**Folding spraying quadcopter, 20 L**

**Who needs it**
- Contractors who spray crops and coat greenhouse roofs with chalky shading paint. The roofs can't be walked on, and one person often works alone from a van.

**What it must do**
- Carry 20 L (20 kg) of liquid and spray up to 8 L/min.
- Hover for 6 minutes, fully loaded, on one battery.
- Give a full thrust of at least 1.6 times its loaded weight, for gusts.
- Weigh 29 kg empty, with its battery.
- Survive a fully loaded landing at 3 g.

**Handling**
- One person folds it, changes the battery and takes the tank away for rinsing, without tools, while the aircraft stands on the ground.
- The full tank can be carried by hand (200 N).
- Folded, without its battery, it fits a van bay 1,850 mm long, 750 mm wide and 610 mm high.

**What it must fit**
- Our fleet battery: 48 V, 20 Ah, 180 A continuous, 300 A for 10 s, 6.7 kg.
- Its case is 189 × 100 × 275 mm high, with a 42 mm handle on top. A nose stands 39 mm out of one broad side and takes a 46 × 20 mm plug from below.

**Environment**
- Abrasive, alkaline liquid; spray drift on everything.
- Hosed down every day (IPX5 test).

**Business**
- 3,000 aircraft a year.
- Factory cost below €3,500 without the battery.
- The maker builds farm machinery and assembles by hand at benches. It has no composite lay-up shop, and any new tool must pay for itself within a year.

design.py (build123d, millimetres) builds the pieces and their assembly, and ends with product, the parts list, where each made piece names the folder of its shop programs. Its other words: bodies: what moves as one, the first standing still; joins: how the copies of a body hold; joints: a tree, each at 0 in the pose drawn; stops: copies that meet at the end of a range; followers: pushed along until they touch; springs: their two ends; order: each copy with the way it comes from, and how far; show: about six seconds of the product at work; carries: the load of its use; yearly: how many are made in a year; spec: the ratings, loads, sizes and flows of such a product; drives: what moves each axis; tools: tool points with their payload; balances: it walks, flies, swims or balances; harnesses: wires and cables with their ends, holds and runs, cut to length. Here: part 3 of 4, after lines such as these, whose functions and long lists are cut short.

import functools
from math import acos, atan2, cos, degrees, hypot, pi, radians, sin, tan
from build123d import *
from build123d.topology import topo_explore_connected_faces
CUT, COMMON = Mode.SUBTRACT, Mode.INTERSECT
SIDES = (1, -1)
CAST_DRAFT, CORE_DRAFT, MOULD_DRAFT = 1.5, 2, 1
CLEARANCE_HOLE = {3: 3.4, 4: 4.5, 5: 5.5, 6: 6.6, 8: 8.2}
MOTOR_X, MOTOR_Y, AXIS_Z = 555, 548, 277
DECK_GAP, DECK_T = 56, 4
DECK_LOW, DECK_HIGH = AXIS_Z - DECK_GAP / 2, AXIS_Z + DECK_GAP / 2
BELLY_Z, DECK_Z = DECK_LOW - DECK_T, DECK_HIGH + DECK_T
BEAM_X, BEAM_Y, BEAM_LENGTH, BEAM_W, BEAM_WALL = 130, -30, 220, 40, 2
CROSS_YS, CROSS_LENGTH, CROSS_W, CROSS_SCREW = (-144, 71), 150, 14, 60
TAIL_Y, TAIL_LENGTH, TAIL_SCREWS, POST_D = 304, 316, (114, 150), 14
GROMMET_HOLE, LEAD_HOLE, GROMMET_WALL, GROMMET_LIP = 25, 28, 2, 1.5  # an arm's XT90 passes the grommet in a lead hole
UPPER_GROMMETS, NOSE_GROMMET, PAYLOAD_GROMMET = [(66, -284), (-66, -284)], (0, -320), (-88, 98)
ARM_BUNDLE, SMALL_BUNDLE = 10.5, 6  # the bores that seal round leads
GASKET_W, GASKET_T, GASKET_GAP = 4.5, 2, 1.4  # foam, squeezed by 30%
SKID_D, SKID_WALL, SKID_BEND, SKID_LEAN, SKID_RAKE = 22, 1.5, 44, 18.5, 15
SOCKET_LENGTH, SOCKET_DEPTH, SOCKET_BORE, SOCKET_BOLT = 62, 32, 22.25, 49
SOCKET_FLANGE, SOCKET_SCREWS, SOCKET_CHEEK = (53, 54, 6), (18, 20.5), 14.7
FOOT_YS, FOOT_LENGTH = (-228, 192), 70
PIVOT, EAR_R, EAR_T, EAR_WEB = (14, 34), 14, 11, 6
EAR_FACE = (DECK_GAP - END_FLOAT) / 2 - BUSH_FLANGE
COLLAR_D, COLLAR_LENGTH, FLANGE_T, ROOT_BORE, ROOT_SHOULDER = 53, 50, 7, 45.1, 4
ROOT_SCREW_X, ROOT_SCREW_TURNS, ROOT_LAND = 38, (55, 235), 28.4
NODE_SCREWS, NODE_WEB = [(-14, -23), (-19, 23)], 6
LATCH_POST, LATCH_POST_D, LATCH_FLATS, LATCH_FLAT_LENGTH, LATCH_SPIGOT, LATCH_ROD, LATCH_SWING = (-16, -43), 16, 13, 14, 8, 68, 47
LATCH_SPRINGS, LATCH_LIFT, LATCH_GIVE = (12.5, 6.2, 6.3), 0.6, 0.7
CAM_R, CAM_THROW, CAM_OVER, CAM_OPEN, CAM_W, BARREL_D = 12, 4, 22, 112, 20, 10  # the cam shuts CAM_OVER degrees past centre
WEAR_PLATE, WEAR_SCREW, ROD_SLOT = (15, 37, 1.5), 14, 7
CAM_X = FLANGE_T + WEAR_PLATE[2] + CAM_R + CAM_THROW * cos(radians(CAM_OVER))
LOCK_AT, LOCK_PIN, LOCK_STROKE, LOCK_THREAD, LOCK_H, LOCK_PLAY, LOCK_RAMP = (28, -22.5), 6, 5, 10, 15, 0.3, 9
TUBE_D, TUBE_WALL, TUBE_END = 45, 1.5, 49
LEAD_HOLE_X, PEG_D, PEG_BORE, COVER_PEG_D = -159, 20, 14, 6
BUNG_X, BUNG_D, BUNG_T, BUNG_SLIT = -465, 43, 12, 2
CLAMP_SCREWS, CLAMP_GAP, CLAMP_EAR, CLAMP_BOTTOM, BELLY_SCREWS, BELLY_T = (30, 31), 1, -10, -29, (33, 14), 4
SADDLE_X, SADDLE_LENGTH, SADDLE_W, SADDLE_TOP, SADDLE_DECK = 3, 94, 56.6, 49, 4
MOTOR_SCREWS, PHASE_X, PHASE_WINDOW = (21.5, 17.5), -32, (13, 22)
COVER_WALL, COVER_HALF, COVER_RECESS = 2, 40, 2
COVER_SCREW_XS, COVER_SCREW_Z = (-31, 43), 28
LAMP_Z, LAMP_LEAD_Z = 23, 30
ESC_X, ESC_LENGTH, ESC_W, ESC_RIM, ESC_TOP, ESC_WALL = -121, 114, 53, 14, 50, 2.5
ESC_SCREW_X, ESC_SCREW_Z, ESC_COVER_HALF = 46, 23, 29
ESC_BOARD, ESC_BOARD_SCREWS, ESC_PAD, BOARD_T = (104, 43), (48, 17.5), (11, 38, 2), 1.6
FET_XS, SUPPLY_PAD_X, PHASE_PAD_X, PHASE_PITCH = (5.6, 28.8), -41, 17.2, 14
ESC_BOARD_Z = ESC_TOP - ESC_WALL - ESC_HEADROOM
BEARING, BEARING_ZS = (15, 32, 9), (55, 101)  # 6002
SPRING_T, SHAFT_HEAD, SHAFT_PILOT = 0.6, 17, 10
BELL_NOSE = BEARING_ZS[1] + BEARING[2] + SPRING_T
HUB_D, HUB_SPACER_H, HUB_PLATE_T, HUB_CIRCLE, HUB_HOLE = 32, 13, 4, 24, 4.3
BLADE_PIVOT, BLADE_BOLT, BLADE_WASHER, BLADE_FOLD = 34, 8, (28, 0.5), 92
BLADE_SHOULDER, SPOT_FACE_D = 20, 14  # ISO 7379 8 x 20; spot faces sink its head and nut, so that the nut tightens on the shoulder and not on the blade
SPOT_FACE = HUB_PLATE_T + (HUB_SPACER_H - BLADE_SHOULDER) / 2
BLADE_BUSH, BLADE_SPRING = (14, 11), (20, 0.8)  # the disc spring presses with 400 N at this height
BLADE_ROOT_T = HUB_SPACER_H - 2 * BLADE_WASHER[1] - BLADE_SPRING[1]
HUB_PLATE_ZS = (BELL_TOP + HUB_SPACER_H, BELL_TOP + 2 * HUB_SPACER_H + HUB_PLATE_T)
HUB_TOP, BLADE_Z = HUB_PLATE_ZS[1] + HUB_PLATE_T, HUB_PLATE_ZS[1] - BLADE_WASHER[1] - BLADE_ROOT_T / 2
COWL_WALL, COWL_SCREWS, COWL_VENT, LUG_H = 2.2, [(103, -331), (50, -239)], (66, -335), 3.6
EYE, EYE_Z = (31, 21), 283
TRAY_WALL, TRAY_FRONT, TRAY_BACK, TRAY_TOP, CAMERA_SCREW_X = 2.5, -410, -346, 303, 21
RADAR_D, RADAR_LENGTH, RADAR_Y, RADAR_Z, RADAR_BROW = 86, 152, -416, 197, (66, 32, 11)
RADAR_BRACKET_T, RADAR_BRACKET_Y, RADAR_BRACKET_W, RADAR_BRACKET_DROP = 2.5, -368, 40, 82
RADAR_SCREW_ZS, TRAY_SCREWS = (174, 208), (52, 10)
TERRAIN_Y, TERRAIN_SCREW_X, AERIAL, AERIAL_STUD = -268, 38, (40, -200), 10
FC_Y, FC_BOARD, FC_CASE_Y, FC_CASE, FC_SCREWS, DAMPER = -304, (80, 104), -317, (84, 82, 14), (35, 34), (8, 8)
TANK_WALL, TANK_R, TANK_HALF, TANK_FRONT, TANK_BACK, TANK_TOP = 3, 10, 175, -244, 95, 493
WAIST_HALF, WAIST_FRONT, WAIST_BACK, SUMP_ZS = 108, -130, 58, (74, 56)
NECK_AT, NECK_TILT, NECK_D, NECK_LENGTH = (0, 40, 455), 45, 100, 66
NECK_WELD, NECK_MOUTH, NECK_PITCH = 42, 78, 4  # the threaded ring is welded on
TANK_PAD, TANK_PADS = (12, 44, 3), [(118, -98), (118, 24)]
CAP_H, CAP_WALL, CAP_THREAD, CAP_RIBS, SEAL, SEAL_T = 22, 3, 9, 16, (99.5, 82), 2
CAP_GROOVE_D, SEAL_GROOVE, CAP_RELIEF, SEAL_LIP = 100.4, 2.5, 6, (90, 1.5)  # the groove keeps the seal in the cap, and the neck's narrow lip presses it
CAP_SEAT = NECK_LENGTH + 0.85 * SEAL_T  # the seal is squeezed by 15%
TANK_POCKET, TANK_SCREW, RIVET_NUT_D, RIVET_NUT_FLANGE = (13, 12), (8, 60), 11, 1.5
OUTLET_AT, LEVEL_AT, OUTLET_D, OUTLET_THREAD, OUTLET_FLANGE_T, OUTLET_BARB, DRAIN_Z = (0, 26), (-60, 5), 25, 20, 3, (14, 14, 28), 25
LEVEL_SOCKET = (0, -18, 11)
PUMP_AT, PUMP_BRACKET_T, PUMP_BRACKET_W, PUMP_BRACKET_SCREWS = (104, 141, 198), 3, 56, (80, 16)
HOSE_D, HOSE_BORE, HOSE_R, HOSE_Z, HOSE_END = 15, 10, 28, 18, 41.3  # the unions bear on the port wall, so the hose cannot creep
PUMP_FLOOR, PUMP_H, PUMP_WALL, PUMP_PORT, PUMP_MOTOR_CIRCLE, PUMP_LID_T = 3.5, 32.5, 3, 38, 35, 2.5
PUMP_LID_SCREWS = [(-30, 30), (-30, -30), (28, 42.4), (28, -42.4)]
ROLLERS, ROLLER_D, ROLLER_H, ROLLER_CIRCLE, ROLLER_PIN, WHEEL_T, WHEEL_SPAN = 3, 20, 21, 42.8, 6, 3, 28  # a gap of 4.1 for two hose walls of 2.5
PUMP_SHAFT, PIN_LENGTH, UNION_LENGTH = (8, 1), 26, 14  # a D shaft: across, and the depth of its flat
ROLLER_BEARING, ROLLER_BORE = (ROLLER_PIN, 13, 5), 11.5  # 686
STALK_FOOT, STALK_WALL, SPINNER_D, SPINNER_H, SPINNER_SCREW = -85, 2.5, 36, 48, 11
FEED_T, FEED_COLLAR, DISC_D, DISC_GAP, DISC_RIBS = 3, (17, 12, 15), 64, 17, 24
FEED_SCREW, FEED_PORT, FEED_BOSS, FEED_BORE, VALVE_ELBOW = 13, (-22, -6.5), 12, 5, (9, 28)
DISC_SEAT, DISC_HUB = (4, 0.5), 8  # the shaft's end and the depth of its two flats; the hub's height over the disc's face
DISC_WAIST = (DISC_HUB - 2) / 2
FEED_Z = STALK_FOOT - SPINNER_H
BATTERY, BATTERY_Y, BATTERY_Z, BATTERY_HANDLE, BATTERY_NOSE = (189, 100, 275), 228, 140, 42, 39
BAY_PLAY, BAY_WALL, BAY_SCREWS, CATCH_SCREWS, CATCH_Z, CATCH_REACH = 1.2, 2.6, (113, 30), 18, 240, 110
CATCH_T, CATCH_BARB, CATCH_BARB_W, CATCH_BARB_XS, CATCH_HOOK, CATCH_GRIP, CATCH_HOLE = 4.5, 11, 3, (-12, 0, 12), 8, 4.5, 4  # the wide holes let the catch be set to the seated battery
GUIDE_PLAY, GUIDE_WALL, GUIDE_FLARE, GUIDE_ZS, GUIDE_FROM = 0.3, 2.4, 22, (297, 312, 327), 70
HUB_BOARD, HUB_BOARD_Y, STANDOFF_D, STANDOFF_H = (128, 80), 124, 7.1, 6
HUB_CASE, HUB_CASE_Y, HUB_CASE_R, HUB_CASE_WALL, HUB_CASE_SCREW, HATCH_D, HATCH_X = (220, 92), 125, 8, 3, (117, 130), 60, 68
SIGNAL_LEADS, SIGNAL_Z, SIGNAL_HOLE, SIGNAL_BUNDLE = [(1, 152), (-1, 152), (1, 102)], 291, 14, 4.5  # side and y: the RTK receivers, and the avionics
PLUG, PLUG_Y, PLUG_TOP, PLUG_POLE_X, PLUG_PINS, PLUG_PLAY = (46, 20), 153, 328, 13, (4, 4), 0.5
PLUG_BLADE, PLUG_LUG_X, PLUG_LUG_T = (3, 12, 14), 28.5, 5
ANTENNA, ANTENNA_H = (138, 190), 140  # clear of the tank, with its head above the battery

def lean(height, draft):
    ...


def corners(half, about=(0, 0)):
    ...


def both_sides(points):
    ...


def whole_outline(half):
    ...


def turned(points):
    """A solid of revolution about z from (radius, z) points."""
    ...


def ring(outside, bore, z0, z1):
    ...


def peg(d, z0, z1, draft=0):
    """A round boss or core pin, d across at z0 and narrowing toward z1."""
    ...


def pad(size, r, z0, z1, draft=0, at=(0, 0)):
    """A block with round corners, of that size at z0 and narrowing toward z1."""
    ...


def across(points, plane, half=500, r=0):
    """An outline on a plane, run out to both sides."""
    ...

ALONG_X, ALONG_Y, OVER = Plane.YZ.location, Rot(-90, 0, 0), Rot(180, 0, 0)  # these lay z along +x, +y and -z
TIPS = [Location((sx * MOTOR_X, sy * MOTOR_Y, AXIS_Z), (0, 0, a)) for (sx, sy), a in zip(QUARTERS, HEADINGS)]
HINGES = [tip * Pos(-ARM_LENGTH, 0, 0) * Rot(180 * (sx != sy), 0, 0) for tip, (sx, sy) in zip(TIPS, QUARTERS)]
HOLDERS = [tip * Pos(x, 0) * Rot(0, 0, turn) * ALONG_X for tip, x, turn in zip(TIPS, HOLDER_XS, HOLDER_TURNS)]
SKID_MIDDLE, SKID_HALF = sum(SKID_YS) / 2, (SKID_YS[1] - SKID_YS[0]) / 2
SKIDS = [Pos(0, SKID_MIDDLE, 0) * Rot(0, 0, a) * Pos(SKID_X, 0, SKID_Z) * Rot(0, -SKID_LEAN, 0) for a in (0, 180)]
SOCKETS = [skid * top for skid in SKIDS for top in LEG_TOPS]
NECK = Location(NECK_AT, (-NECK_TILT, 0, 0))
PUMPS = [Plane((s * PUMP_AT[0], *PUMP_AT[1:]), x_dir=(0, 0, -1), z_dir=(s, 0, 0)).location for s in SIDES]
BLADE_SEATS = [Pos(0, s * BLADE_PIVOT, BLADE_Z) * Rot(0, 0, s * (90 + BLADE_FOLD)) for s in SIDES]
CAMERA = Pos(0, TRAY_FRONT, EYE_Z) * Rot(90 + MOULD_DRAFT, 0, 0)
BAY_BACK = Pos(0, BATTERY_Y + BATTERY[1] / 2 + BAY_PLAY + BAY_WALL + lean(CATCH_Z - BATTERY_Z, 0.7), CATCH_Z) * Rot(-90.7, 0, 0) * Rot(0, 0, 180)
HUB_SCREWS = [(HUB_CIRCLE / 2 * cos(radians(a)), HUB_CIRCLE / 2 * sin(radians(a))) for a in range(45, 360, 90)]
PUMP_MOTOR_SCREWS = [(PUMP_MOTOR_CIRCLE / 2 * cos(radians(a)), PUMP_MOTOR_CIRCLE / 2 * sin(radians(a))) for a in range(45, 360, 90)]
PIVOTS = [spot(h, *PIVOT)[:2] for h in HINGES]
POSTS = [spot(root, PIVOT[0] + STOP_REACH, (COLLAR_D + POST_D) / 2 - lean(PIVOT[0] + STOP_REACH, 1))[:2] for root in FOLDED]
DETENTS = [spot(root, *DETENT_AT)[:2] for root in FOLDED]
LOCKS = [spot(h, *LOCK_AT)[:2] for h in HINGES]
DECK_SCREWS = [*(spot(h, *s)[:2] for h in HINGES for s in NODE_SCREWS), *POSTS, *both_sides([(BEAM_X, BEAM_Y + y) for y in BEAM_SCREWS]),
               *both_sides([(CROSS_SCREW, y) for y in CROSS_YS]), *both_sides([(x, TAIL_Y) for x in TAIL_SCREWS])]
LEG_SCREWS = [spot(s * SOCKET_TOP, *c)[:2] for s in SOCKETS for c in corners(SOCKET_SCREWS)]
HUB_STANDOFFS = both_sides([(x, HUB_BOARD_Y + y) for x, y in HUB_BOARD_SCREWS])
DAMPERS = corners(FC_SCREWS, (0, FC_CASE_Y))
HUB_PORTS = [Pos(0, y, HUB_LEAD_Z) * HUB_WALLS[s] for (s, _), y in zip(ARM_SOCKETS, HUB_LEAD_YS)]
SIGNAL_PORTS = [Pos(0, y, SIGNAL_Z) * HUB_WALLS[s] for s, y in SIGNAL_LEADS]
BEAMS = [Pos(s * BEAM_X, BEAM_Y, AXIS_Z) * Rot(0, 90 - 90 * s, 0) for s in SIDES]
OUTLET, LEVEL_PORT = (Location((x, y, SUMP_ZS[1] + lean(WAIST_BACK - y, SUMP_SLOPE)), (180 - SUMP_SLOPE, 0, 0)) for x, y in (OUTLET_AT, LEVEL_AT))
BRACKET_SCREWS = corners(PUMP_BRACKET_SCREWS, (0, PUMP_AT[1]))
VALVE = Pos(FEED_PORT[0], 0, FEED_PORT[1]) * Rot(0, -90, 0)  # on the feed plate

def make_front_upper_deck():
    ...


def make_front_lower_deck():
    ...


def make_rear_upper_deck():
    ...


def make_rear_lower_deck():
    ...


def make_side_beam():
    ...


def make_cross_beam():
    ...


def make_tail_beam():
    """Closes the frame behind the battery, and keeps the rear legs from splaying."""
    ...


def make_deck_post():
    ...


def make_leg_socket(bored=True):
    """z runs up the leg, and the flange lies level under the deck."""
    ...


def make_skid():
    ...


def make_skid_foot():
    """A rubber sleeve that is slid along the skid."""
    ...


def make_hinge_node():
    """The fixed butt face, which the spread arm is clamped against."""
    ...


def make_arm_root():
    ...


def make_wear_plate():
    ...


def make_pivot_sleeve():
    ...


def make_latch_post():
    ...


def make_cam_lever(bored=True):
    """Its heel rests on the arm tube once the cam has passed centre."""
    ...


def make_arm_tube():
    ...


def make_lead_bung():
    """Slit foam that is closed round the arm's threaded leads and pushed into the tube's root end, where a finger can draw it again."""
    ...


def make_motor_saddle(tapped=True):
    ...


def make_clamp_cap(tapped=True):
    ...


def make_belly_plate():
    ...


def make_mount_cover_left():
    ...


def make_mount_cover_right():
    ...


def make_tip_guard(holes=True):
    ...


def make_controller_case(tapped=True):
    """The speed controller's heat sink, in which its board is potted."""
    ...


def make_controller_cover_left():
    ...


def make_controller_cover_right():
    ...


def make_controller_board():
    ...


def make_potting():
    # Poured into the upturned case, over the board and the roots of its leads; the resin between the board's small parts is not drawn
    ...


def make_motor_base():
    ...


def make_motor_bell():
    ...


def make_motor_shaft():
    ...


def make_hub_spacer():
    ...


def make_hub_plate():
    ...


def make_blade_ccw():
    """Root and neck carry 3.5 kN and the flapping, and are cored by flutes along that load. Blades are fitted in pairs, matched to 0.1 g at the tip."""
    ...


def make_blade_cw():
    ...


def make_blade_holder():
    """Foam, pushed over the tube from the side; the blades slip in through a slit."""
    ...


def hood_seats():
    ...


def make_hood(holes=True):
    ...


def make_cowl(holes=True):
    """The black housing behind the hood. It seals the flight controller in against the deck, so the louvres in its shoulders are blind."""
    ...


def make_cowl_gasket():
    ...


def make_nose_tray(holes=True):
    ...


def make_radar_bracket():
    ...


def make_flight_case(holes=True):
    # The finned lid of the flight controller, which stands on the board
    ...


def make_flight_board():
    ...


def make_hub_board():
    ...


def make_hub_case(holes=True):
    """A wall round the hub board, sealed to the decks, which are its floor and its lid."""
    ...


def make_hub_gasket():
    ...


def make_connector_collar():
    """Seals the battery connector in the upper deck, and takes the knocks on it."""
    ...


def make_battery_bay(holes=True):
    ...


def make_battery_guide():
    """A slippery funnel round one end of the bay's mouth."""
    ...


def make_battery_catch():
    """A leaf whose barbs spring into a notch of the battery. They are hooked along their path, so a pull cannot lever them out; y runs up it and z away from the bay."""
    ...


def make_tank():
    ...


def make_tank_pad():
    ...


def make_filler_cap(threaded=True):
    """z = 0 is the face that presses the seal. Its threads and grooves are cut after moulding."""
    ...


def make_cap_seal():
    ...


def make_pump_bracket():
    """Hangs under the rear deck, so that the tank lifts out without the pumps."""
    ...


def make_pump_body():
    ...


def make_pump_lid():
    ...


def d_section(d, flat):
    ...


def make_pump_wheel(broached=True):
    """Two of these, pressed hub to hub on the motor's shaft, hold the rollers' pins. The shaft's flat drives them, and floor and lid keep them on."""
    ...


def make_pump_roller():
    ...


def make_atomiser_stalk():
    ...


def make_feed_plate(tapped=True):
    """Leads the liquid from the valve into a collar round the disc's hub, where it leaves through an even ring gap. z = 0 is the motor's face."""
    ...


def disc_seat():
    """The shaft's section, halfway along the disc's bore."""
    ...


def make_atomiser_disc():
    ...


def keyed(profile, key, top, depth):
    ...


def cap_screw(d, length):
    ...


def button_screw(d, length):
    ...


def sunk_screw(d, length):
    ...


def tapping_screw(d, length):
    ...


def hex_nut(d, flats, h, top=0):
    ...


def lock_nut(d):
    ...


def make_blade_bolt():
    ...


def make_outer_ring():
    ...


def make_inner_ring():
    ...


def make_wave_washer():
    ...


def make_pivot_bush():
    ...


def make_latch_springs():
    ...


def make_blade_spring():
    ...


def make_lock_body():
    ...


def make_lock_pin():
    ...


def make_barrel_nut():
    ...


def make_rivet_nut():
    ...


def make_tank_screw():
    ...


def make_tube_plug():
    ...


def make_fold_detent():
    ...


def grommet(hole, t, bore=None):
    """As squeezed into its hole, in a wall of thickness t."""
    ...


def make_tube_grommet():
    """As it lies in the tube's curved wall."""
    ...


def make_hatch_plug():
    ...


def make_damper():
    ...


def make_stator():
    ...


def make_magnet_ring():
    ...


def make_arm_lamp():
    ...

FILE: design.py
def make_radar():
    with BuildPart() as p:
        add(ALONG_X * peg(RADAR_D, -RADAR_LENGTH / 2, RADAR_LENGTH / 2))
        fillet(p.edges().filter_by(GeomType.CIRCLE), 3)
        add(ALONG_X * pad((50, 60), 10, -RADAR_LENGTH / 2, RADAR_LENGTH / 2, at=(37, -6)))
        with BuildSketch(Plane.XY.offset(RADAR_D / 2 - 7)):
            Ellipse(*RADAR_BROW[:2])
            split(bisect_by=Plane.XZ)
        extrude(amount=RADAR_BROW[2])  # the brow over the drum
        add([ALONG_X * ring(RADAR_D + 1, RADAR_D - 1.4, x - 0.5, x + 0.5) for x in (8 - RADAR_LENGTH / 2, RADAR_LENGTH / 2 - 8)], mode=CUT)  # seams of the end caps
        with Locations(*(Pos(0, RADAR_BRACKET_Y - RADAR_Y, z - RADAR_Z) * ALONG_X for z in RADAR_SCREW_ZS)):
            add([peg(4, s * RADAR_LENGTH / 2, s * (RADAR_LENGTH / 2 - 7)) for s in SIDES], mode=CUT)
    return p.part


def make_camera():
    with BuildPart() as p:
        add(pad((52, 28), 4, -TRAY_WALL - 16, -TRAY_WALL))
        with BuildSketch(Plane.XY.offset(-TRAY_WALL)):
            Ellipse(EYE[0] / 2 - 0.5, EYE[1] / 2 - 0.5)
        extrude(amount=25)
        add(turned([(0, 22), (4, 21.5), (6, 20.5), (8, 23), (0, 23)]), mode=CUT)  # lens
        with Locations(*both_sides([(CAMERA_SCREW_X, 0)])):
            add(peg(3, -TRAY_WALL - 7, -TRAY_WALL), mode=CUT)
    return p.part


def make_terrain_radar():
    with BuildPart() as p:
        add([pad((62, 50), 8, 0, -18, 4), pad((2 * TERRAIN_SCREW_X + 12, 14), 5, 0, -3)])
        with Locations(*both_sides([(TERRAIN_SCREW_X, 0)])):
            Hole(CLEARANCE_HOLE[4] / 2)
    return p.part


def make_aerial():
    return turned([(0, -AERIAL_STUD), (4, -AERIAL_STUD), (4, 0), (7, 0), (7, 14), (5, 20), (4, 78), (2.5, 80), (0, 80)])


def make_antenna():
    h = ANTENNA_H
    return turned([(0, -AERIAL_STUD), (4, -AERIAL_STUD), (4, 0), (12, 0), (12, 5), (8, 10), (8, h - 42), (15, h - 34), (14, h - 4), (11, h), (0, h)])


def make_battery():
    w, d, h = BATTERY
    nose, barb = DECK_Z + 4 - BATTERY_Z, CATCH_Z + CATCH_REACH - lean(CATCH_BARB - CATCH_GRIP, CATCH_HOOK) - BATTERY_Z
    with BuildPart() as p:
        add(pad((w, d), 10, 0, h))
        chamfer(p.edges().group_by(Axis.Z)[0] + p.edges().group_by(Axis.Z)[-1], 3)
        add(pad((90, BATTERY_NOSE + 10), 6, nose, h - 20, at=(0, 5 - (d + BATTERY_NOSE) / 2)))
        add(across(whole_outline([(64, h - 5), (50, h + BATTERY_HANDLE)]), Plane.XZ, 12, 5) - across(whole_outline([(50, h), (42, h + BATTERY_HANDLE - 13)]), Plane.XZ, 13, 4))
        with GridLocations(18, d, 9, 2):
            add(pad((10, 6), 0, 0, nose - 20), mode=CUT)  # cooling grooves
        add(pad([v + 2 * PLUG_PLAY for v in PLUG], 5, nose, PLUG_TOP + 1.5 - BATTERY_Z, at=(0, PLUG_Y - BATTERY_Y)), mode=CUT)
        with Locations(*both_sides([(PLUG_POLE_X, PLUG_Y - BATTERY_Y, PLUG_TOP - BATTERY_Z)])):
            add(pad((PLUG_BLADE[0], PLUG_BLADE[1] + 2), 0, 0, PLUG_BLADE[2] + 2), mode=CUT)  # floating spring contacts, drawn as slots
        add(pad((36, 11), 0, 0, barb - 12, at=(0, d / 2)), mode=CUT)  # the catch's track
        add(across([(d / 2, barb), (d / 2, barb + 18), (d / 2 - 5.5, barb + 18), (d / 2 - 5.5, barb - lean(5.5, CATCH_HOOK))], Plane.YZ, 18), mode=CUT)  # and its undercut notch
    return p.part


def make_battery_plug():
    """Its lugs are screwed through the board onto two standoffs, which take the force of plugging."""
    foot = DECK_LOW + STANDOFF_H + BOARD_T
    with BuildPart() as p:
        add(pad(PLUG, 5, foot, PLUG_TOP))
        chamfer(p.edges().group_by(Axis.Z)[-1], 2)
        add(pad((2 * PLUG_LUG_X + 10, 10), 4, foot, foot + PLUG_LUG_T))
        with Locations(*both_sides([(PLUG_LUG_X, 0)])):
            add(peg(CLEARANCE_HOLE[4], foot, PLUG_TOP), mode=CUT)
        with Locations(*both_sides([(PLUG_POLE_X, 0)])):
            add(pad(PLUG_BLADE[:2], 0, PLUG_TOP, PLUG_TOP + PLUG_BLADE[2]))
    return p.part


def make_neck_ring():
    r, bore, top = NECK_D / 2, NECK_MOUTH / 2 - 0.2, NECK_LENGTH - 1
    with BuildPart() as p:
        add(turned([(bore - 2, NECK_WELD - 3), (bore, NECK_WELD - 3), (bore, NECK_WELD), (r, NECK_WELD), (r, top - 6), (r - 2.6, top - 4.5), (r - 2.6, top), (r - 7.5, top), (r - 8, NECK_WELD + 6), (bore - 2, NECK_WELD + 2)]))
        add(ring(SEAL_LIP[0] + SEAL_LIP[1], SEAL_LIP[0] - SEAL_LIP[1], top, NECK_LENGTH))
    return p.part


def make_vent():
    return turned([(2, -7), (6, -7), (6, 0), (8.5, 0), (8.5, 4), (7, 6), (0, 6), (0, 4), (2, 4)])


def make_outlet_flange():
    r, t = OUTLET_THREAD / 2, OUTLET_FLANGE_T
    return turned([(r, -TANK_WALL), (OUTLET_D / 2 - 0.1, -TANK_WALL), (OUTLET_D / 2 - 0.1, 0), (17, 0), (17, t), (r, t)])


def make_outlet():
    """z runs down out of the sump. The strainer stands inside, slotted down to the floor; the two couplings point to -y."""
    (x, z, reach), r, t = OUTLET_BARB, OUTLET_THREAD / 2, OUTLET_FLANGE_T
    with BuildPart() as p:
        add(turned([(0, -36), (8, -36), (8, -TANK_WALL), (r, -TANK_WALL), (r, t), (14, t), (14, t + 4), (10, t + 4), (10, DRAIN_Z), (0, DRAIN_Z)]))
        add(Pos(0, 0, z) * ALONG_X * peg(16, -x - 8, x + 8))
        add([Pos(s * x, 0, z) * ALONG_Y * peg(15, 0, -reach) for s in SIDES])
        add([peg(12, -34, DRAIN_Z), Pos(0, 0, z) * ALONG_X * peg(10, -x - 5, x + 5), *(Pos(s * x, 0, z) * ALONG_Y * peg(7.5, 0, -reach) for s in SIDES)], mode=CUT)
        with PolarLocations(7, 8):
            add(pad((4, 1.5), 0, -32, -TANK_WALL), mode=CUT)
    return p.part


def make_drain_plug():
    return keyed([(0, -5), (6, -5), (6, 0), (9, 0), (9, 3), (0, 3)], 6, 3, 4)


def make_level_sensor():
    """It looks up through the still liquid from a port of its own."""
    r, t = OUTLET_THREAD / 2, OUTLET_FLANGE_T
    with BuildPart() as p:
        add(turned([(0, -TANK_WALL), (r, -TANK_WALL), (r, t), (14, t), (14, t + 14), (12, t + 16), (0, t + 16)]))
        add(Pos(0, 0, LEVEL_SOCKET[2]) * ALONG_Y * peg(8, 0, LEVEL_SOCKET[1]))
    return p.part


def make_pump_motor():
    face = -PUMP_BRACKET_T
    with BuildPart() as p:
        add(turned([(0, -80), (19, -80), (21, -78), (21, -40), (20, -40), (20, -38), (21, -38), (21, face), (11, face), (11, 2), (4.05, 2), (4.05, -12), (0, -12)]))
        with Locations(*PUMP_MOTOR_SCREWS):
            add(peg(3, face, face - 8), mode=CUT)
    return p.part


def make_pump_shaft():
    with BuildPart() as p:
        add(peg(PUMP_SHAFT[0], -12, HOSE_Z - WHEEL_SPAN / 2))
        extrude(d_section(*PUMP_SHAFT), HOSE_Z + 13)
    return p.part


def make_pump_hose():
    with BuildPart() as p:
        with BuildLine(Plane.XY.offset(HOSE_Z)):
            Line((HOSE_END, HOSE_R), (0, HOSE_R))
            ThreePointArc((0, HOSE_R), (-HOSE_R, 0), (0, -HOSE_R))
            Line((0, -HOSE_R), (HOSE_END, -HOSE_R))
        with BuildSketch(Plane((HOSE_END, HOSE_R, HOSE_Z), z_dir=(1, 0, 0))):
            Circle(HOSE_D / 2)
            Circle(HOSE_BORE / 2, mode=CUT)
        sweep()
    return p.part


def hose_union(size):
    """The pump's port clamps the pump hose behind the barb; size is the hose that is pushed into the socket."""
    r, socket = HOSE_BORE / 2, size / 2 + 4
    return turned([(3.5, -12), (r - 0.3, -12), (r + 0.75, -5), (r, -5), (r, 0), (socket, 0), (socket, UNION_LENGTH - 2), (socket - 2, UNION_LENGTH), (3.5, UNION_LENGTH)])


def make_atomiser_motor():
    with BuildPart() as p:
        add(peg(SPINNER_D, -SPINNER_H, 0))
        chamfer(p.edges().filter_by(GeomType.CIRCLE), 1)
        add(peg(5.1, -SPINNER_H, 12 - SPINNER_H), mode=CUT)
        add([Pos(s * SPINNER_SCREW, 0) * peg(3, -7, 0) for s in SIDES] + [Pos(0, s * FEED_SCREW) * peg(3, -SPINNER_H, 7 - SPINNER_H) for s in SIDES], mode=CUT)
    return p.part


def make_atomiser_shaft():
    """z = 0 is the disc's face."""
    with BuildPart() as p:
        add(peg(5, DISC_HUB, DISC_GAP + 12))
        extrude(disc_seat(), DISC_HUB - DISC_WAIST)
        extrude(disc_seat(), -8 - DISC_WAIST)  # the flats run on through the thread
    return p.part


def make_drip_valve():
    """An elbow: the stud points to -z and the hose's socket to +x."""
    z, reach = VALVE_ELBOW
    with BuildPart() as p:
        add([peg(8, -6, 0), peg(12, 0, z), Pos(0, 0, z) * ALONG_X * turned([(0, -7), (7, -7), (7, reach - 4), (5, reach), (0, reach)])])
        add([peg(FEED_BORE, -6, z), Pos(0, 0, z) * ALONG_X * peg(FEED_BORE + 1, -4, reach)], mode=CUT)
    return p.part


# ---------------------------------------------------------------- assembly

REAR_TIPS = TIPS[2:]
ROTORS = [tip * seat for tip in TIPS for seat in BLADE_SEATS]
CONTROLLERS = [tip * Pos(ESC_X, 0) for tip in TIPS]
CAMS = [h * Pos(CAM_X, LATCH_POST[1]) for h in HINGES]
SPRING_SEATS = [h * Pos(*LATCH_POST) * Rot(0, -90, 0) * Pos(0, 0, LATCH_FLATS / 2) for h in HINGES]
LAMP = Pos(SADDLE_X + SADDLE_LENGTH / 2 - lean(LAMP_Z - CLAMP_GAP, CAST_DRAFT), 0, LAMP_Z) * Rot(0, -CAST_DRAFT, 0) * ALONG_X
ROLLER_SEATS = [pump * Rot(0, 0, 360 * k / ROLLERS) * Pos(ROLLER_CIRCLE / 2, 0, HOSE_Z) for pump in PUMPS for k in range(ROLLERS)]
SUCTION_PORTS, DELIVERY_PORTS = ([pump * Pos(HOSE_END, aft * s * HOSE_R, HOSE_Z) * ALONG_X for pump, s in zip(PUMPS, SIDES)] for aft in SIDES)
SADDLE_CEILING, DISC_Z = SADDLE_TOP - SADDLE_DECK, FEED_Z - DISC_GAP
FC_Z, HUB_Z, TRAY_Z = DECK_Z + DAMPER[1], DECK_LOW + STANDOFF_H, BELLY_Z - TRAY_WALL


def sideways(x, y, z):
    """A screw's seat on a side face: its head points the way of y."""
    return Pos(x, y, z) * Rot(-90 if y > 0 else 90, 0, 0)


if __name__ == "__main__":

    def at(piece, frames, places=((0, 0, 0),)):
        """Copies of a piece at each place within each frame."""
        return [(f if isinstance(f, Location) else Pos(*f)) * (p if isinstance(p, Location) else Pos(*p)) * piece for f in frames for p in places]

    def level(points, z, turn=Rot(0, 0, 0)):
        return [Pos(x, y, z) * turn for x, y in points]

    assembly = Compound(children=[
        Pos(0, 0, BELLY_Z) * make_front_lower_deck(),  # Front lower deck-1
        Pos(0, 0, BELLY_Z) * make_rear_lower_deck(),  # Rear lower deck-1
        Pos(0, 0, DECK_HIGH) * make_front_upper_deck(),  # Front upper deck-1
        Pos(0, 0, DECK_HIGH) * make_rear_upper_deck(),  # Rear upper deck-1
        *at(make_side_beam(), BEAMS),  # Side beam
        *at(make_rivet_nut(), BEAMS, [Pos(BEAM_W / 2, 0) * ALONG_X]),  # Beam nut
        *at(make_cross_beam(), [(0, y, AXIS_Z) for y in CROSS_YS]),  # Cross beam
        Pos(0, TAIL_Y, AXIS_Z) * make_tail_beam(),  # Tail beam-1
        *at(make_hinge_node(), HINGES),  # Hinge node
        *at(grommet(LEAD_HOLE, NODE_WEB), HINGES, [Pos(-NODE_WEB, 0) * ALONG_X]),  # Hinge grommet
        *at(make_deck_post(), level(POSTS, DECK_LOW)),  # Deck post
        *at(button_screw(5, 10), level(DECK_SCREWS, BELLY_Z, OVER)),  # Lower deck screw
        *at(button_screw(5, 10), level(DECK_SCREWS, DECK_Z)),  # Upper deck screw
        Pos(*NOSE_GROMMET, BELLY_Z) * grommet(GROMMET_HOLE, DECK_T),  # Grommet-1
        *at(grommet(GROMMET_HOLE, DECK_T, SMALL_BUNDLE), level([PAYLOAD_GROMMET], BELLY_Z) + level(UPPER_GROMMETS, DECK_HIGH)),  # Deck grommet
        *at(make_leg_socket(), SOCKETS),  # Leg socket
        *at(sunk_screw(4, 10), level(LEG_SCREWS, DECK_LOW)),  # Leg screw

        *at(make_skid(), SKIDS),  # Skid
        *at(button_screw(5, 40), SOCKETS, [sideways(0, -SOCKET_CHEEK, -SOCKET_BOLT)]),  # Skid bolt
        *at(lock_nut(5), SOCKETS, [sideways(0, SOCKET_CHEEK, -SOCKET_BOLT)]),  # Skid nut
        *at(make_skid_foot(), SKIDS, [Pos(0, y - SKID_MIDDLE) * Rot(0, SKID_LEAN - 90, 0) * ALONG_Y for y in FOOT_YS]),  # Skid foot
        *at(make_arm_root(), HINGES),  # Arm root
        *at(make_wear_plate(), HINGES, [Pos(FLANGE_T, LATCH_POST[1]) * ALONG_X]),  # Wear plate
        *at(button_screw(3, 8), HINGES, [Pos(FLANGE_T + WEAR_PLATE[2], LATCH_POST[1], s * WEAR_SCREW) * ALONG_X for s in SIDES]),  # Wear plate screw
        *at(make_pivot_bush(), HINGES, [Pos(*PIVOT, EAR_FACE), Pos(*PIVOT, -EAR_FACE) * OVER]),  # Pivot bush
        *at(make_pivot_sleeve(), level(PIVOTS, DECK_LOW)),  # Pivot sleeve
        *at(button_screw(8, 75), level(PIVOTS, DECK_Z)),  # Pivot bolt
        *at(lock_nut(8), level(PIVOTS, BELLY_Z, OVER)),  # Pivot nut
        *at(make_latch_post(), HINGES, [LATCH_POST]),  # Latch post
        *at(peg(6, 0, -LATCH_ROD), HINGES, [Pos(CAM_X + BARREL_D / 2, LATCH_POST[1]) * ALONG_X]),  # Latch rod
        *at(lock_nut(6), HINGES, [Pos(*LATCH_POST) * ALONG_X * Pos(0, 0, LATCH_FLATS / 2 + LATCH_LIFT)]),  # Latch lock nut
        *at(make_latch_springs(), SPRING_SEATS),  # Latch disc springs
        *at(lock_nut(6), SPRING_SEATS, [(0, 0, LATCH_SPRINGS[2])]),  # Latch setting nut
        *at(make_lock_body(), level(LOCKS, DECK_Z)),  # Lock body
        *at(make_lock_pin(), level(LOCKS, DECK_Z)),  # Lock pin
        *at(make_fold_detent(), level(DETENTS, DECK_HIGH)),  # Fold detent
        *at(make_barrel_nut(), CAMS),  # Barrel nut
        *at(make_cam_lever(), CAMS),  # Cam lever
        *at(make_arm_tube(), TIPS),  # Arm tube
        *at(make_tube_plug(), TIPS, [Pos(TUBE_END, 0) * ALONG_X]),  # Tube plug
        *at(make_tube_grommet(), TIPS, [(LEAD_HOLE_X, 0)]),  # Tube grommet
        *at(make_lead_bung(), TIPS, [Pos(BUNG_X - BUNG_T / 2, 0) * ALONG_X]),  # Lead bung
        *at(button_screw(5, 8), HINGES, [Pos(ROOT_SCREW_X, 0) * Rot(a, 0, 0) * Pos(0, 0, ROOT_LAND - lean(ROOT_SCREW_X - 4, 1)) for a in ROOT_SCREW_TURNS]),  # Root screw
        *at(make_motor_saddle(), TIPS),  # Motor saddle
        *at(make_clamp_cap(), TIPS),  # Clamp cap
        *at(cap_screw(5, 20), TIPS, level(corners(CLAMP_SCREWS), CLAMP_EAR, OVER)),  # Clamp screw
        *at(make_belly_plate(), TIPS[:2], [(0, 0, CLAMP_BOTTOM)]),  # Belly plate
        *at(cap_screw(3, 10), TIPS, level(corners(BELLY_SCREWS), CLAMP_BOTTOM - BELLY_T, OVER)),  # Belly screw
        *at(make_mount_cover_left(), TIPS),  # Mount cover left
        *at(make_mount_cover_right(), TIPS),  # Mount cover right
        *at(button_screw(4, 18), TIPS, [sideways(x, s * y, COVER_SCREW_Z) for s in SIDES for x, y in zip(COVER_SCREW_XS, (COVER_HALF - COVER_RECESS, COVER_HALF))]),  # Cover screw
        *at(make_tip_guard(), TIPS),  # Tip guard
        *at(make_arm_lamp(), TIPS, [LAMP]),  # Arm lamp
        *at(make_controller_case(), CONTROLLERS),  # Controller case
        *at(pad(ESC_PAD[:2], 0, 0, ESC_PAD[2]), CONTROLLERS, [(x, 0, ESC_BOARD_Z) for x in FET_XS]),  # Thermal pad
        *at(make_controller_board(), CONTROLLERS, [Pos(0, 0, ESC_BOARD_Z) * OVER]),  # Controller board
        *at(cap_screw(3, 6), CONTROLLERS, level(corners(ESC_BOARD_SCREWS), ESC_BOARD_Z - BOARD_T, OVER)),  # Controller board screw
        *at(make_potting(), CONTROLLERS),  # Potting
        *at(make_controller_cover_left(), CONTROLLERS),  # Controller cover left
        *at(make_controller_cover_right(), CONTROLLERS),  # Controller cover right
        *at(button_screw(3, 6), CONTROLLERS, [sideways(x, s * ESC_COVER_HALF, ESC_SCREW_Z) for s in SIDES for x in (ESC_SCREW_X, -ESC_SCREW_X)]),  # Controller cover screw
        *at(make_motor_base(), TIPS),  # Motor base
        *at(cap_screw(5, 14), TIPS, level(corners(MOTOR_SCREWS), SADDLE_CEILING, OVER)),  # Motor screw
        *at(make_outer_ring(), TIPS, [(0, 0, z) for z in BEARING_ZS]),  # Bearing outer ring
        *at(make_inner_ring(), TIPS, [(0, 0, z) for z in BEARING_ZS]),  # Bearing inner ring
        *at(make_stator(), TIPS),  # Stator
        *at(make_magnet_ring(), TIPS),  # Magnet ring
        *at(make_motor_bell(), TIPS),  # Motor bell
        *at(make_motor_shaft(), TIPS),  # Motor shaft
        *at(make_wave_washer(), TIPS, [(0, 0, BELL_NOSE - SPRING_T)]),  # Wave washer
        *at(ring(18, 6.4, 0, 1.6), TIPS, [Pos(0, 0, BEARING_ZS[0]) * OVER]),  # Retainer washer
        *at(button_screw(6, 12), TIPS, [Pos(0, 0, BEARING_ZS[0] - 1.6) * OVER]),  # Retainer screw
        *at(make_hub_spacer(), TIPS, [(0, 0, z - HUB_SPACER_H) for z in HUB_PLATE_ZS]),  # Hub spacer
        *at(make_hub_plate(), TIPS, [Pos(0, 0, HUB_PLATE_ZS[0] + HUB_PLATE_T) * OVER, Pos(0, 0, HUB_PLATE_ZS[1])]),  # Hub plate
        *at(cap_screw(4, 45), TIPS, level(HUB_SCREWS, HUB_TOP)),  # Hub screw
        *at(make_blade_ccw(), TIPS[0::2], BLADE_SEATS),  # Blade CCW
        *at(make_blade_cw(), TIPS[1::2], BLADE_SEATS),  # Blade CW
        *at(ring(BLADE_BUSH[0] + 0.08, BLADE_BOLT + 0.02, 0, BLADE_BUSH[1]), ROTORS, [(0, 0, -BLADE_BUSH[1] / 2)]),  # Blade bush
        *at(ring(BLADE_WASHER[0], 8.2, 0, BLADE_WASHER[1]), ROTORS, [(0, 0, -BLADE_ROOT_T / 2 - BLADE_WASHER[1]), (0, 0, BLADE_ROOT_T / 2)]),  # Friction washer
        *at(make_blade_spring(), ROTORS, [(0, 0, HUB_PLATE_ZS[0] + HUB_PLATE_T - BLADE_Z)]),  # Blade disc spring
        *at(make_blade_bolt(), ROTORS, [(0, 0, HUB_TOP - SPOT_FACE - BLADE_Z)]),  # Blade bolt
        *at(lock_nut(6), ROTORS, [Pos(0, 0, HUB_PLATE_ZS[0] + SPOT_FACE - BLADE_Z) * OVER]),  # Blade nut
        *at(make_blade_holder(), HOLDERS),  # Blade holder
        Pos(0, 0, 0) * make_hood(),  # Hood-1
        *at(tapping_screw(2.9, 9.5), hood_seats()),  # Hood screw
        Pos(0, 0, 0) * make_cowl(),  # Cowl-1
        Pos(0, 0, DECK_Z) * make_cowl_gasket(),  # Cowl gasket-1
        *at(button_screw(4, 8), level(both_sides(COWL_SCREWS), DECK_Z + LUG_H)),  # Cowl screw
        Pos(*COWL_VENT, DECK_HIGH) * OVER * make_vent(),  # Cowl breather-1
        Pos(0, 0, 0) * make_nose_tray(),  # Nose tray-1
        Pos(0, RADAR_BRACKET_Y, TRAY_Z) * OVER * make_radar_bracket(),  # Radar bracket-1
        *at(button_screw(4, 10), level(corners(TRAY_SCREWS, (0, RADAR_BRACKET_Y)), TRAY_Z - RADAR_BRACKET_T, OVER)),  # Tray screw
        Pos(0, RADAR_Y, RADAR_Z) * make_radar(),  # Obstacle radar-1
        *at(button_screw(4, 8), [Pos(s * (RADAR_LENGTH / 2 + RADAR_BRACKET_T), RADAR_BRACKET_Y, z) * Rot(0, s * 90, 0) for s in SIDES for z in RADAR_SCREW_ZS]),  # Radar screw
        CAMERA * make_camera(),  # Camera-1
        *at(button_screw(3, 8), [CAMERA], both_sides([(CAMERA_SCREW_X, 0)])),  # Camera screw
        Pos(0, TERRAIN_Y, BELLY_Z) * make_terrain_radar(),  # Terrain radar-1
        *at(button_screw(4, 8), level(both_sides([(TERRAIN_SCREW_X, TERRAIN_Y)]), BELLY_Z - 3, OVER)),  # Terrain screw
        *at(make_aerial(), level(both_sides([AERIAL]), BELLY_Z, OVER)),  # Radio aerial
        *at(make_antenna(), level(both_sides([ANTENNA]), DECK_Z)),  # RTK antenna
        *at(hex_nut(8, 13, 4), level(both_sides([AERIAL]), DECK_LOW) + level(both_sides([ANTENNA]), DECK_HIGH, OVER)),  # Aerial nut
        *at(ring(STANDOFF_D, 4, 0, DECK_T + STANDOFF_H), level(HUB_STANDOFFS, BELLY_Z)),  # Standoff
        *at(make_damper(), level(DAMPERS, DECK_Z)),  # Damper
        Pos(0, FC_Y, FC_Z) * make_flight_board(),  # Flight board-1
        Pos(0, FC_CASE_Y, FC_Z + BOARD_T) * make_flight_case(),  # Flight case-1
        *at(cap_screw(3, 8), level(DAMPERS, FC_Z + BOARD_T + 3)),  # Flight case screw
        Pos(0, HUB_BOARD_Y, HUB_Z) * make_hub_board(),  # Hub board-1
        *at(cap_screw(4, 8), level(HUB_STANDOFFS[:2], HUB_Z + BOARD_T)),  # Hub board screw
        Pos(0, PLUG_Y, 0) * make_battery_plug(),  # Battery connector-1
        *at(cap_screw(4, 14), level(HUB_STANDOFFS[2:], HUB_Z + BOARD_T + PLUG_LUG_T)),  # Connector screw
        Pos(0, PLUG_Y, DECK_HIGH) * make_connector_collar(),  # Connector collar-1
        Pos(0, 0, 0) * make_hub_case(),  # Hub case-1
        *at(make_hub_gasket(), [(0, 0, DECK_LOW), (0, 0, DECK_HIGH - GASKET_T)]),  # Hub gasket
        *at(button_screw(4, 8), level(both_sides([HUB_CASE_SCREW]), DECK_LOW + LUG_H)),  # Hub case screw
        *at(grommet(GROMMET_HOLE, HUB_CASE_WALL, ARM_BUNDLE), HUB_PORTS),  # Hub grommet
        *at(grommet(SIGNAL_HOLE, HUB_CASE_WALL, SIGNAL_BUNDLE), SIGNAL_PORTS),  # Signal grommet
        *at(make_hatch_plug(), both_sides([(HATCH_X, HUB_CASE_Y, DECK_HIGH)])),  # Hatch plug
        Pos(0, 0, 0) * make_battery_bay(),  # Battery bay-1
        *at(make_battery_guide(), [Pos(0, BATTERY_Y) * Rot(0, 0, a) for a in (0, 180)]),  # Battery guide
        *at(button_screw(4, 25), level(corners(BAY_SCREWS, (0, BATTERY_Y)), GUIDE_ZS[2])),  # Bay screw
        BAY_BACK * make_battery_catch(),  # Battery catch-1
        *at(tapping_screw(2.9, 9.5), [BAY_BACK], level(both_sides([(CATCH_SCREWS, 0)]), -BAY_WALL, OVER)),  # Catch screw
        Pos(0, BATTERY_Y, BATTERY_Z) * make_battery(),  # Battery-1
        *at(make_tank_pad(), level(both_sides(TANK_PADS), DECK_Z)),  # Tank pad
        Pos(0, 0, 0) * make_tank(),  # Tank-1
        NECK * make_neck_ring(),  # Neck ring-1
        *at(make_tank_screw(), BEAMS, [Pos(WAIST_HALF - TANK_POCKET[1] + TANK_SCREW[1] - BEAM_X, 0) * ALONG_X]),  # Tank screw
        NECK * Pos(0, 0, CAP_SEAT - SEAL_T) * make_cap_seal(),  # Cap seal-1
        NECK * Pos(0, 0, CAP_SEAT) * make_filler_cap(),  # Filler cap-1
        NECK * Pos(0, 0, CAP_SEAT + CAP_WALL) * make_vent(),  # Cap vent-1
        *at(make_outlet_flange(), [OUTLET, LEVEL_PORT]),  # Outlet flange
        OUTLET * make_outlet(),  # Tank outlet-1
        OUTLET * Pos(0, 0, DRAIN_Z) * make_drain_plug(),  # Drain plug-1
        LEVEL_PORT * make_level_sensor(),  # Level sensor-1
        Pos(0, PUMP_AT[1], BELLY_Z) * OVER * make_pump_bracket(),  # Pump bracket-1
        *at(button_screw(5, 8), level(BRACKET_SCREWS, BELLY_Z - PUMP_BRACKET_T, OVER)),  # Bracket screw
        *at(make_pump_motor(), PUMPS),  # Pump motor
        *at(make_pump_shaft(), PUMPS),  # Pump motor shaft
        *at(make_pump_body(), PUMPS),  # Pump body
        *at(sunk_screw(3, 12), PUMPS, level(PUMP_MOTOR_SCREWS, PUMP_FLOOR)),  # Pump screw
        *at(make_pump_wheel(), PUMPS, [Pos(0, 0, HOSE_Z - WHEEL_SPAN / 2), Pos(0, 0, HOSE_Z + WHEEL_SPAN / 2) * OVER]),  # Pump wheel
        *at(peg(ROLLER_PIN, 0, PIN_LENGTH), ROLLER_SEATS, [(0, 0, -PIN_LENGTH / 2)]),  # Roller pin
        *at(make_pump_roller(), ROLLER_SEATS),  # Pump roller
        *at(ring(ROLLER_BEARING[1], ROLLER_PIN, 0, ROLLER_BEARING[2]), ROLLER_SEATS, [(0, 0, -ROLLER_H / 2), (0, 0, ROLLER_H / 2 - ROLLER_BEARING[2])]),  # Roller bearing
        *at(make_pump_hose(), PUMPS),  # Pump hose
        *at(hose_union(12), SUCTION_PORTS),  # Hose union
        *at(hose_union(8), DELIVERY_PORTS),  # Delivery union
        *at(make_pump_lid(), PUMPS, [(0, 0, PUMP_H)]),  # Pump lid
        *at(tapping_screw(3.5, 13), PUMPS, level(PUMP_LID_SCREWS, PUMP_H + PUMP_LID_T)),  # Pump lid screw
        *at(make_atomiser_stalk(), REAR_TIPS, [(0, 0, CLAMP_BOTTOM)]),  # Atomiser stalk
        *at(make_atomiser_motor(), REAR_TIPS, [(0, 0, STALK_FOOT)]),  # Atomiser motor
        *at(cap_screw(3, 8), REAR_TIPS, level(both_sides([(SPINNER_SCREW, 0)]), STALK_FOOT + STALK_WALL)),  # Stalk screw
        *at(make_atomiser_shaft(), REAR_TIPS, [(0, 0, DISC_Z)]),  # Atomiser shaft
        *at(make_feed_plate(), REAR_TIPS, [(0, 0, FEED_Z)]),  # Feed plate
        *at(button_screw(3, 8), REAR_TIPS, level([(0, FEED_SCREW), (0, -FEED_SCREW)], FEED_Z - FEED_T, OVER)),  # Feed screw
        *at(make_drip_valve(), REAR_TIPS, [Pos(0, 0, FEED_Z) * VALVE]),  # Drip valve
        *at(make_atomiser_disc(), REAR_TIPS, [(0, 0, DISC_Z)]),  # Atomiser disc
        *at(lock_nut(4), REAR_TIPS, [Pos(0, 0, DISC_Z - 2) * OVER]),  # Disc nut
    ])


# ---------------------------------------------------------------- pieces

BLACK, RED, BLACK_PAINT, RED_PAINT = "#1d1d20 plastic", "#d4231a plastic", "#1b1b1e paint", "#c81f1c paint"
ANODISED = "#1b1b1e anodised"
MADE = [
    ("aluminium 6061-T6", ANODISED, ["Front lower deck", "Rear lower deck", "Front upper deck", "Rear upper deck", "Hinge node", "Deck post", "Skid", "Arm tube", "Hub spacer"]),
    ("aluminium 6063-T6", ANODISED, ["Side beam", "Cross beam", "Tail beam"]),
    ("aluminium 7075-T6", ANODISED, ["Latch post", "Hub plate"]),
    ("aluminium 5052-H32", ANODISED, ["Radar bracket", "Pump bracket"]),
    ("aluminium A380", BLACK_PAINT, ["Leg socket", "Arm root", "Motor saddle", "Clamp cap", "Controller case"]),
    ("aluminium A380", "#4a4f52 paint", ["Motor base", "Flight case"]),
    ("aluminium A380", RED_PAINT, ["Motor bell", "Cam lever"]),
    ("stainless steel 303", "stainless steel", ["Pivot sleeve"]),
    ("stainless steel 304", "stainless steel", ["Wear plate"]),
    ("stainless steel 420", "stainless steel", ["Motor shaft"]),
    ("PA6-GF30", BLACK, ["Belly plate", "Mount cover left", "Mount cover right", "Controller cover left", "Controller cover right", "Blade CCW", "Blade CW", "Nose tray", "Battery bay",
                         "Pump body", "Pump lid", "Pump wheel", "Atomiser stalk"]),
    ("PA6", RED, ["Tip guard"]),
    ("ASA", RED, ["Hood"]),
    ("ASA", BLACK, ["Cowl"]),
    ("PC-ABS V0", BLACK, ["Hub case"]),
    ("acetal (POM)", BLACK, ["Battery catch", "Battery guide", "Pump roller", "Feed plate", "Atomiser disc"]),
    ("HDPE", "#f1ebe0 plastic", ["Tank"]),
    ("PP", "#b4aca6 plastic", ["Filler cap"]),
    ("rubber EPDM", "black rubber", ["Skid foot", "Cap seal", "Tank pad", "Connector collar"]),
    ("foam", "#232326 plastic", ["Blade holder", "Lead bung", "Hub gasket", "Cowl gasket"]),
    ("FR4", "green plastic", ["Controller board", "Flight board", "Hub board"]),
]
STANDARD = {
    "ISO7380 M3x6": ["Controller cover screw"], "ISO7380 M3x8": ["Camera screw", "Feed screw", "Wear plate screw"], "ISO7380 M4x8": ["Radar screw", "Terrain screw", "Cowl screw", "Hub case screw"],
    "ISO7380 M4x10": ["Tray screw"], "ISO7380 M4x18": ["Cover screw"], "ISO7380 M4x25": ["Bay screw"], "ISO7380 M5x8": ["Root screw", "Bracket screw"],
    "ISO7380 M5x10": ["Lower deck screw", "Upper deck screw"], "ISO7380 M5x40": ["Skid bolt"], "ISO7380 M6x12": ["Retainer screw"], "ISO7380 M8x75": ["Pivot bolt"],
    "ISO4762 M3x6": ["Controller board screw"], "ISO4762 M3x8": ["Stalk screw", "Flight case screw"], "ISO4762 M3x10": ["Belly screw"],
    "ISO4762 M4x8": ["Hub board screw"], "ISO4762 M4x14": ["Connector screw"], "ISO4762 M4x45": ["Hub screw"],
    "ISO4762 M5x14": ["Motor screw"], "ISO4762 M5x20": ["Clamp screw"], "ISO10642 M3x12": ["Pump screw"], "ISO10642 M4x10": ["Leg screw"],
    "TAPPING 2.9x9.5": ["Catch screw", "Hood screw"], "TAPPING 3.5x13": ["Pump lid screw"],
    "ISO10511 M4": ["Disc nut"], "ISO7040 M5": ["Skid nut"], "ISO7040 M6": ["Blade nut", "Latch lock nut", "Latch setting nut"], "ISO7040 M8": ["Pivot nut"], "ISO4035 M8": ["Aerial nut"],
    f"ROD M6x{LATCH_ROD}": ["Latch rod"], f"ISO2338 {ROLLER_PIN}x{PIN_LENGTH}": ["Roller pin"], "STANDOFF M4x10": ["Standoff"],
    "BEARING 6002": ["Bearing outer ring", "Bearing inner ring"], "BEARING 686": ["Roller bearing"],
}


def thread(d, pitch, start, end, male=False):
    return {"male": male, "d": d, "pitch": pitch, "from": start, "to": end}


def stud(d, pitch, length):
    return [thread(d, pitch, (0, 0, 0), (0, 0, -length), True)]


def bought(name, finish, material, grams, threads=()):
    return {"bought": name, "finish": finish, "material": material, "grams": grams, **({"threads": threads} if threads else {})}


STEEL = ("stainless steel", "stainless steel 304")
ROTOR_DRIVE = "frameless brushless outrunner motor 82 x 26, 24 slots, 28 poles, 85 rpm/V, 48 V, 1500 W at the shaft at 2600 rpm"
PUMP_DRIVE = "brushless planetary gear motor 42 mm, 48 V 80 W, 14:1, 550 rpm, with Hall feedback and CAN driver"
ATOMISER_DRIVE = "sealed brushless motor 36 x 48, 48 V 250 W, 16000 rpm, with PWM driver, tacho and push-pull socket"  # slinging 5 L/min at that speed takes 240 W
LOCK = "stainless index plunger M10 x 1 with return spring, pin 6, stroke 5"
RUBBER = ("black rubber", "rubber EPDM")
PORT_THREAD = thread(OUTLET_THREAD, 1.5, (0, 0, OUTLET_FLANGE_T), (0, 0, -TANK_WALL), True)
PIECES = {name: {"folder": name.lower().replace(" ", "_"), "material": material, "finish": finish} for material, finish, names in MADE for name in names}
PIECES |= {name: {"bought": size, "finish": "stainless steel"} for size, names in STANDARD.items() for name in names}
PIECES |= {
    "Lock body": bought(LOCK, *STEEL, 12, stud(LOCK_THREAD, 1, DECK_T)),
    "Lock pin": bought(LOCK, *STEEL, 16),
    "Latch disc springs": bought("8 stainless disc springs DIN 2093 A 12.5 in series, 8 high when free", "stainless steel", "stainless spring steel 301", 4),
    "Fold detent": bought("push-in stem bumper 14 x 7, 70 Shore A, for a 6.4 mm hole in 4 mm plate", *RUBBER, 1.4),
    "Grommet": bought("open grommet for a 25 mm hole in 4 mm plate", *RUBBER, 2),
    "Hinge grommet": bought("open grommet for a 28 mm hole in 6 mm plate", *RUBBER, 2),
    "Tube grommet": bought("open grommet for a 28 mm hole in a 1.5 mm wall", *RUBBER, 1.5),
    "Deck grommet": bought("slit gel-sealed cable grommet IP67, bore 6, for a 25 mm hole in 4 mm plate", *RUBBER, 4),
    "Hub grommet": bought("slit gel-sealed cable grommet IP67, bore 10.5, for a 25 mm hole in a 3 mm wall", *RUBBER, 3),
    "Signal grommet": bought("slit gel-sealed cable grommet IP67, bore 4.5, for a 14 mm hole in a 3 mm wall", *RUBBER, 1),
    "Hatch plug": bought("blind sealing grommet for a 60 mm hole in 4 mm plate", *RUBBER, 8),
    "Cowl breather": bought("membrane breather plug M12 x 1.5, IP67", BLACK, "PA6", 3, stud(12, 1.5, 7)),
    "Damper": bought("silicone gel vibration mount 8 x 8, M3 male and female, 0.4 N/mm", "grey rubber", "silicone", 1.5,
                     stud(3, 0.5, DECK_T) + [thread(3, 0.5, (0, 0, DAMPER[1]), (0, 0, DAMPER[1] - 4))]),
    "Tube plug": bought("flush end plug for tube 45 x 1.5", BLACK, "LDPE", 4),
    "Pivot bush": bought("flanged PTFE-lined bronze plain bearing 12 x 14 x 12", "bronze", "phosphor bronze", 5),
    "Barrel nut": bought("cross dowel M6, 10 x 20, stainless", *STEEL, 10, [thread(6, 1, (-BARREL_D / 2, 0, 0), (BARREL_D / 2, 0, 0))]),
    "Blade bolt": bought("shoulder screw ISO 7379 8 x 20, M6", *STEEL, 15, [thread(6, 1, (0, 0, -BLADE_SHOULDER), (0, 0, -BLADE_SHOULDER - 11), True)]),
    "Blade bush": bought("knurled bronze bush 8 x 14 x 11", "bronze", "phosphor bronze", 10),
    "Friction washer": bought("PTFE-faced stainless thrust washer 8 x 28 x 0.5", *STEEL, 2),
    "Blade disc spring": bought("stainless disc spring 20 x 8.2 x 0.6, 1.3 high when free", "stainless steel", "stainless spring steel 301", 1.2),
    "Wave washer": bought("bearing preload wave spring washer 15 x 20, 1.5 high when free", "steel", "spring steel", 0.4),
    "Retainer washer": bought("wide washer ISO 7093 M6", *STEEL, 3),
    "Beam nut": bought("knurled rivet nut M8, stainless", *STEEL, 6, [thread(8, 1.25, (0, 0, RIVET_NUT_FLANGE), (0, 0, -12))]),
    "Tank screw": bought("knurled thumb screw M8 x 60 with plastic head, plastic tip and locking patch", BLACK, "stainless steel 304", 26, stud(8, 1.25, TANK_SCREW[1])),
    "Stator": bought(ROTOR_DRIVE, "copper", "electrical steel M270-35A", 660),
    "Magnet ring": bought(ROTOR_DRIVE, "zinc steel", "mild steel S235", 235),
    "Thermal pad": bought("self-adhesive thermal gap pad 2 mm, 5 W/mK", "grey rubber", "silicone", 2.5),
    "Potting": bought("two-part silicone potting resin, 1 W/mK", "black rubber", "silicone", 45),
    "Arm lamp": bought("sealed LED navigation lamp 12 V 1 W with M5 socket, self-adhesive", "#c9c4dc plastic", "PC", 18),
    "Obstacle radar": bought("scanning 24 GHz obstacle radar, 40 m, 12 V 4 W, CAN", "#26262a plastic", "PC", 480,
                             [thread(4, 0.7, (s * RADAR_LENGTH / 2, RADAR_BRACKET_Y - RADAR_Y, z - RADAR_Z), (s * (RADAR_LENGTH / 2 - 7), RADAR_BRACKET_Y - RADAR_Y, z - RADAR_Z)) for s in SIDES for z in RADAR_SCREW_ZS]),
    "Terrain radar": bought("terrain radar with optical flow, 12 V 1.5 W, CAN", BLACK, "PC", 70),
    "Camera": bought("sealed pilot camera 12 V 2 W with Wi-Fi video link, CAN", "#101012 plastic", "PC", 50,
                     [thread(3, 0.5, (s * CAMERA_SCREW_X, 0, -TRAY_WALL), (s * CAMERA_SCREW_X, 0, -TRAY_WALL - 7)) for s in SIDES]),
    "Radio aerial": bought("stud-mount aerial 868 MHz with U.FL lead", "black rubber", "PC", 15, stud(8, 1.25, AERIAL_STUD)),
    "RTK antenna": bought("stud-mount RTK GNSS receiver with helical antenna, 12 V 0.8 W, CAN", BLACK, "ASA", 55, stud(8, 1.25, AERIAL_STUD)),
    "Battery": bought("hard-case smart lithium battery 13S 48.1 V 20 Ah, 180 A, 300 A for 10 s, with switch, precharge, fuse, protection and thermistor", "#2b2c30 plastic", "PC-ABS", 6700),
    "Battery connector": bought("sealed board-mount blade connector for the battery, with screw lugs, 2 x 200 A and 2 signal pins", BLACK, "PBT-GF30 V0", 110),
    "Neck ring": bought("spin-weld filler neck with sealing lip, thread 100 x 4 moulded 0.5 under size", "#f1ebe0 plastic", "HDPE", 50, [thread(NECK_D, NECK_PITCH, (0, 0, NECK_LENGTH - 6), (0, 0, NECK_WELD), True)]),
    "Cap vent": bought("air inlet check valve M12 x 1.5, 20 L/min at 10 mbar", BLACK, "PA6", 3, stud(12, 1.5, 7)),
    "Outlet flange": bought("flush spin-weld flange M20 x 1.5", "white plastic", "HDPE", 3, [thread(OUTLET_THREAD, 1.5, (0, 0, OUTLET_FLANGE_T), (0, 0, -TANK_WALL))]),
    "Tank outlet": bought("tank outlet M20 x 1.5 with EPDM seal, strainer, two self-sealing quick couplings for 12 mm hose and an M12 drain", BLACK, "PP", 30,
                          [PORT_THREAD, thread(12, 1.5, (0, 0, DRAIN_Z), (0, 0, DRAIN_Z - 6))]),
    "Drain plug": bought("screw plug M12 x 1.5 with EPDM seal", BLACK, "PP", 2, stud(12, 1.5, 5)),
    "Level sensor": bought("ultrasonic level sensor M20 x 1.5 with EPDM seal and M8 socket, 12 V 0.2 W, CAN", BLACK, "PP", 25, [PORT_THREAD]),
    "Pump motor": bought(PUMP_DRIVE, BLACK_PAINT, "aluminium 6061-T6", 370, [thread(3, 0.5, (x, y, -PUMP_BRACKET_T), (x, y, -PUMP_BRACKET_T - 8)) for x, y in PUMP_MOTOR_SCREWS]),
    "Pump motor shaft": bought(PUMP_DRIVE, *STEEL, 15),
    "Pump hose": bought("peristaltic pump hose 15 x 10", "#e8e2cf plastic", "silicone", 22) | {"tube": HOSE_D},
    "Hose union": bought("barbed hose union 10 mm with push-in socket for 12 mm hose", BLACK, "PP", 5),
    "Delivery union": bought("barbed hose union 10 mm with push-in socket for 8 mm hose", BLACK, "PP", 4),
    "Atomiser motor": bought(ATOMISER_DRIVE, BLACK_PAINT, "aluminium 6061-T6", 180, [thread(3, 0.5, (s * SPINNER_SCREW, 0, 0), (s * SPINNER_SCREW, 0, -7)) for s in SIDES]
                             + [thread(3, 0.5, (0, s * FEED_SCREW, -SPINNER_H), (0, s * FEED_SCREW, 7 - SPINNER_H)) for s in SIDES]),
    "Atomiser shaft": bought(ATOMISER_DRIVE, *STEEL, 4, [thread(4, 0.7, (0, 0, -2), (0, 0, -8), True)]),
    "Drip valve": bought("anti-drip elbow check valve 0.5 bar, M8 x 1, push-in 8 mm", "white plastic", "PP", 6, stud(8, 1, 6)),
}
for dark in ("Hood screw", "Skid bolt", "Skid nut", "Radar screw", "Root screw", "Lower deck screw", "Pivot nut", "Blade nut"):
    PIECES[dark]["finish"] = "blackened steel"


# ---------------------------------------------------------------- bodies, joints and order

UP, DOWN = (0, 0, 1), (0, 0, -1)

def share(k, *pieces):
    """The copies of unit k (from 0). A piece is its name, or (name, copies in each unit)."""
    counted = [(p, 1) if isinstance(p, str) else p for p in pieces]
    return [f"{name}-{k * each + n + 1}" for name, each in counted for n in range(each)]


def put(copies, source=None, travel=60, **words):
    return {"put": [copies] if isinstance(copies, str) else copies, **({"from": source, "travel": travel} if source else {}), **words}


def hinge(name, on, at, axis, **words):
    return {"name": name, "type": "hinge", "on": on, "moves": name, "at": at, "axis": axis, **words}
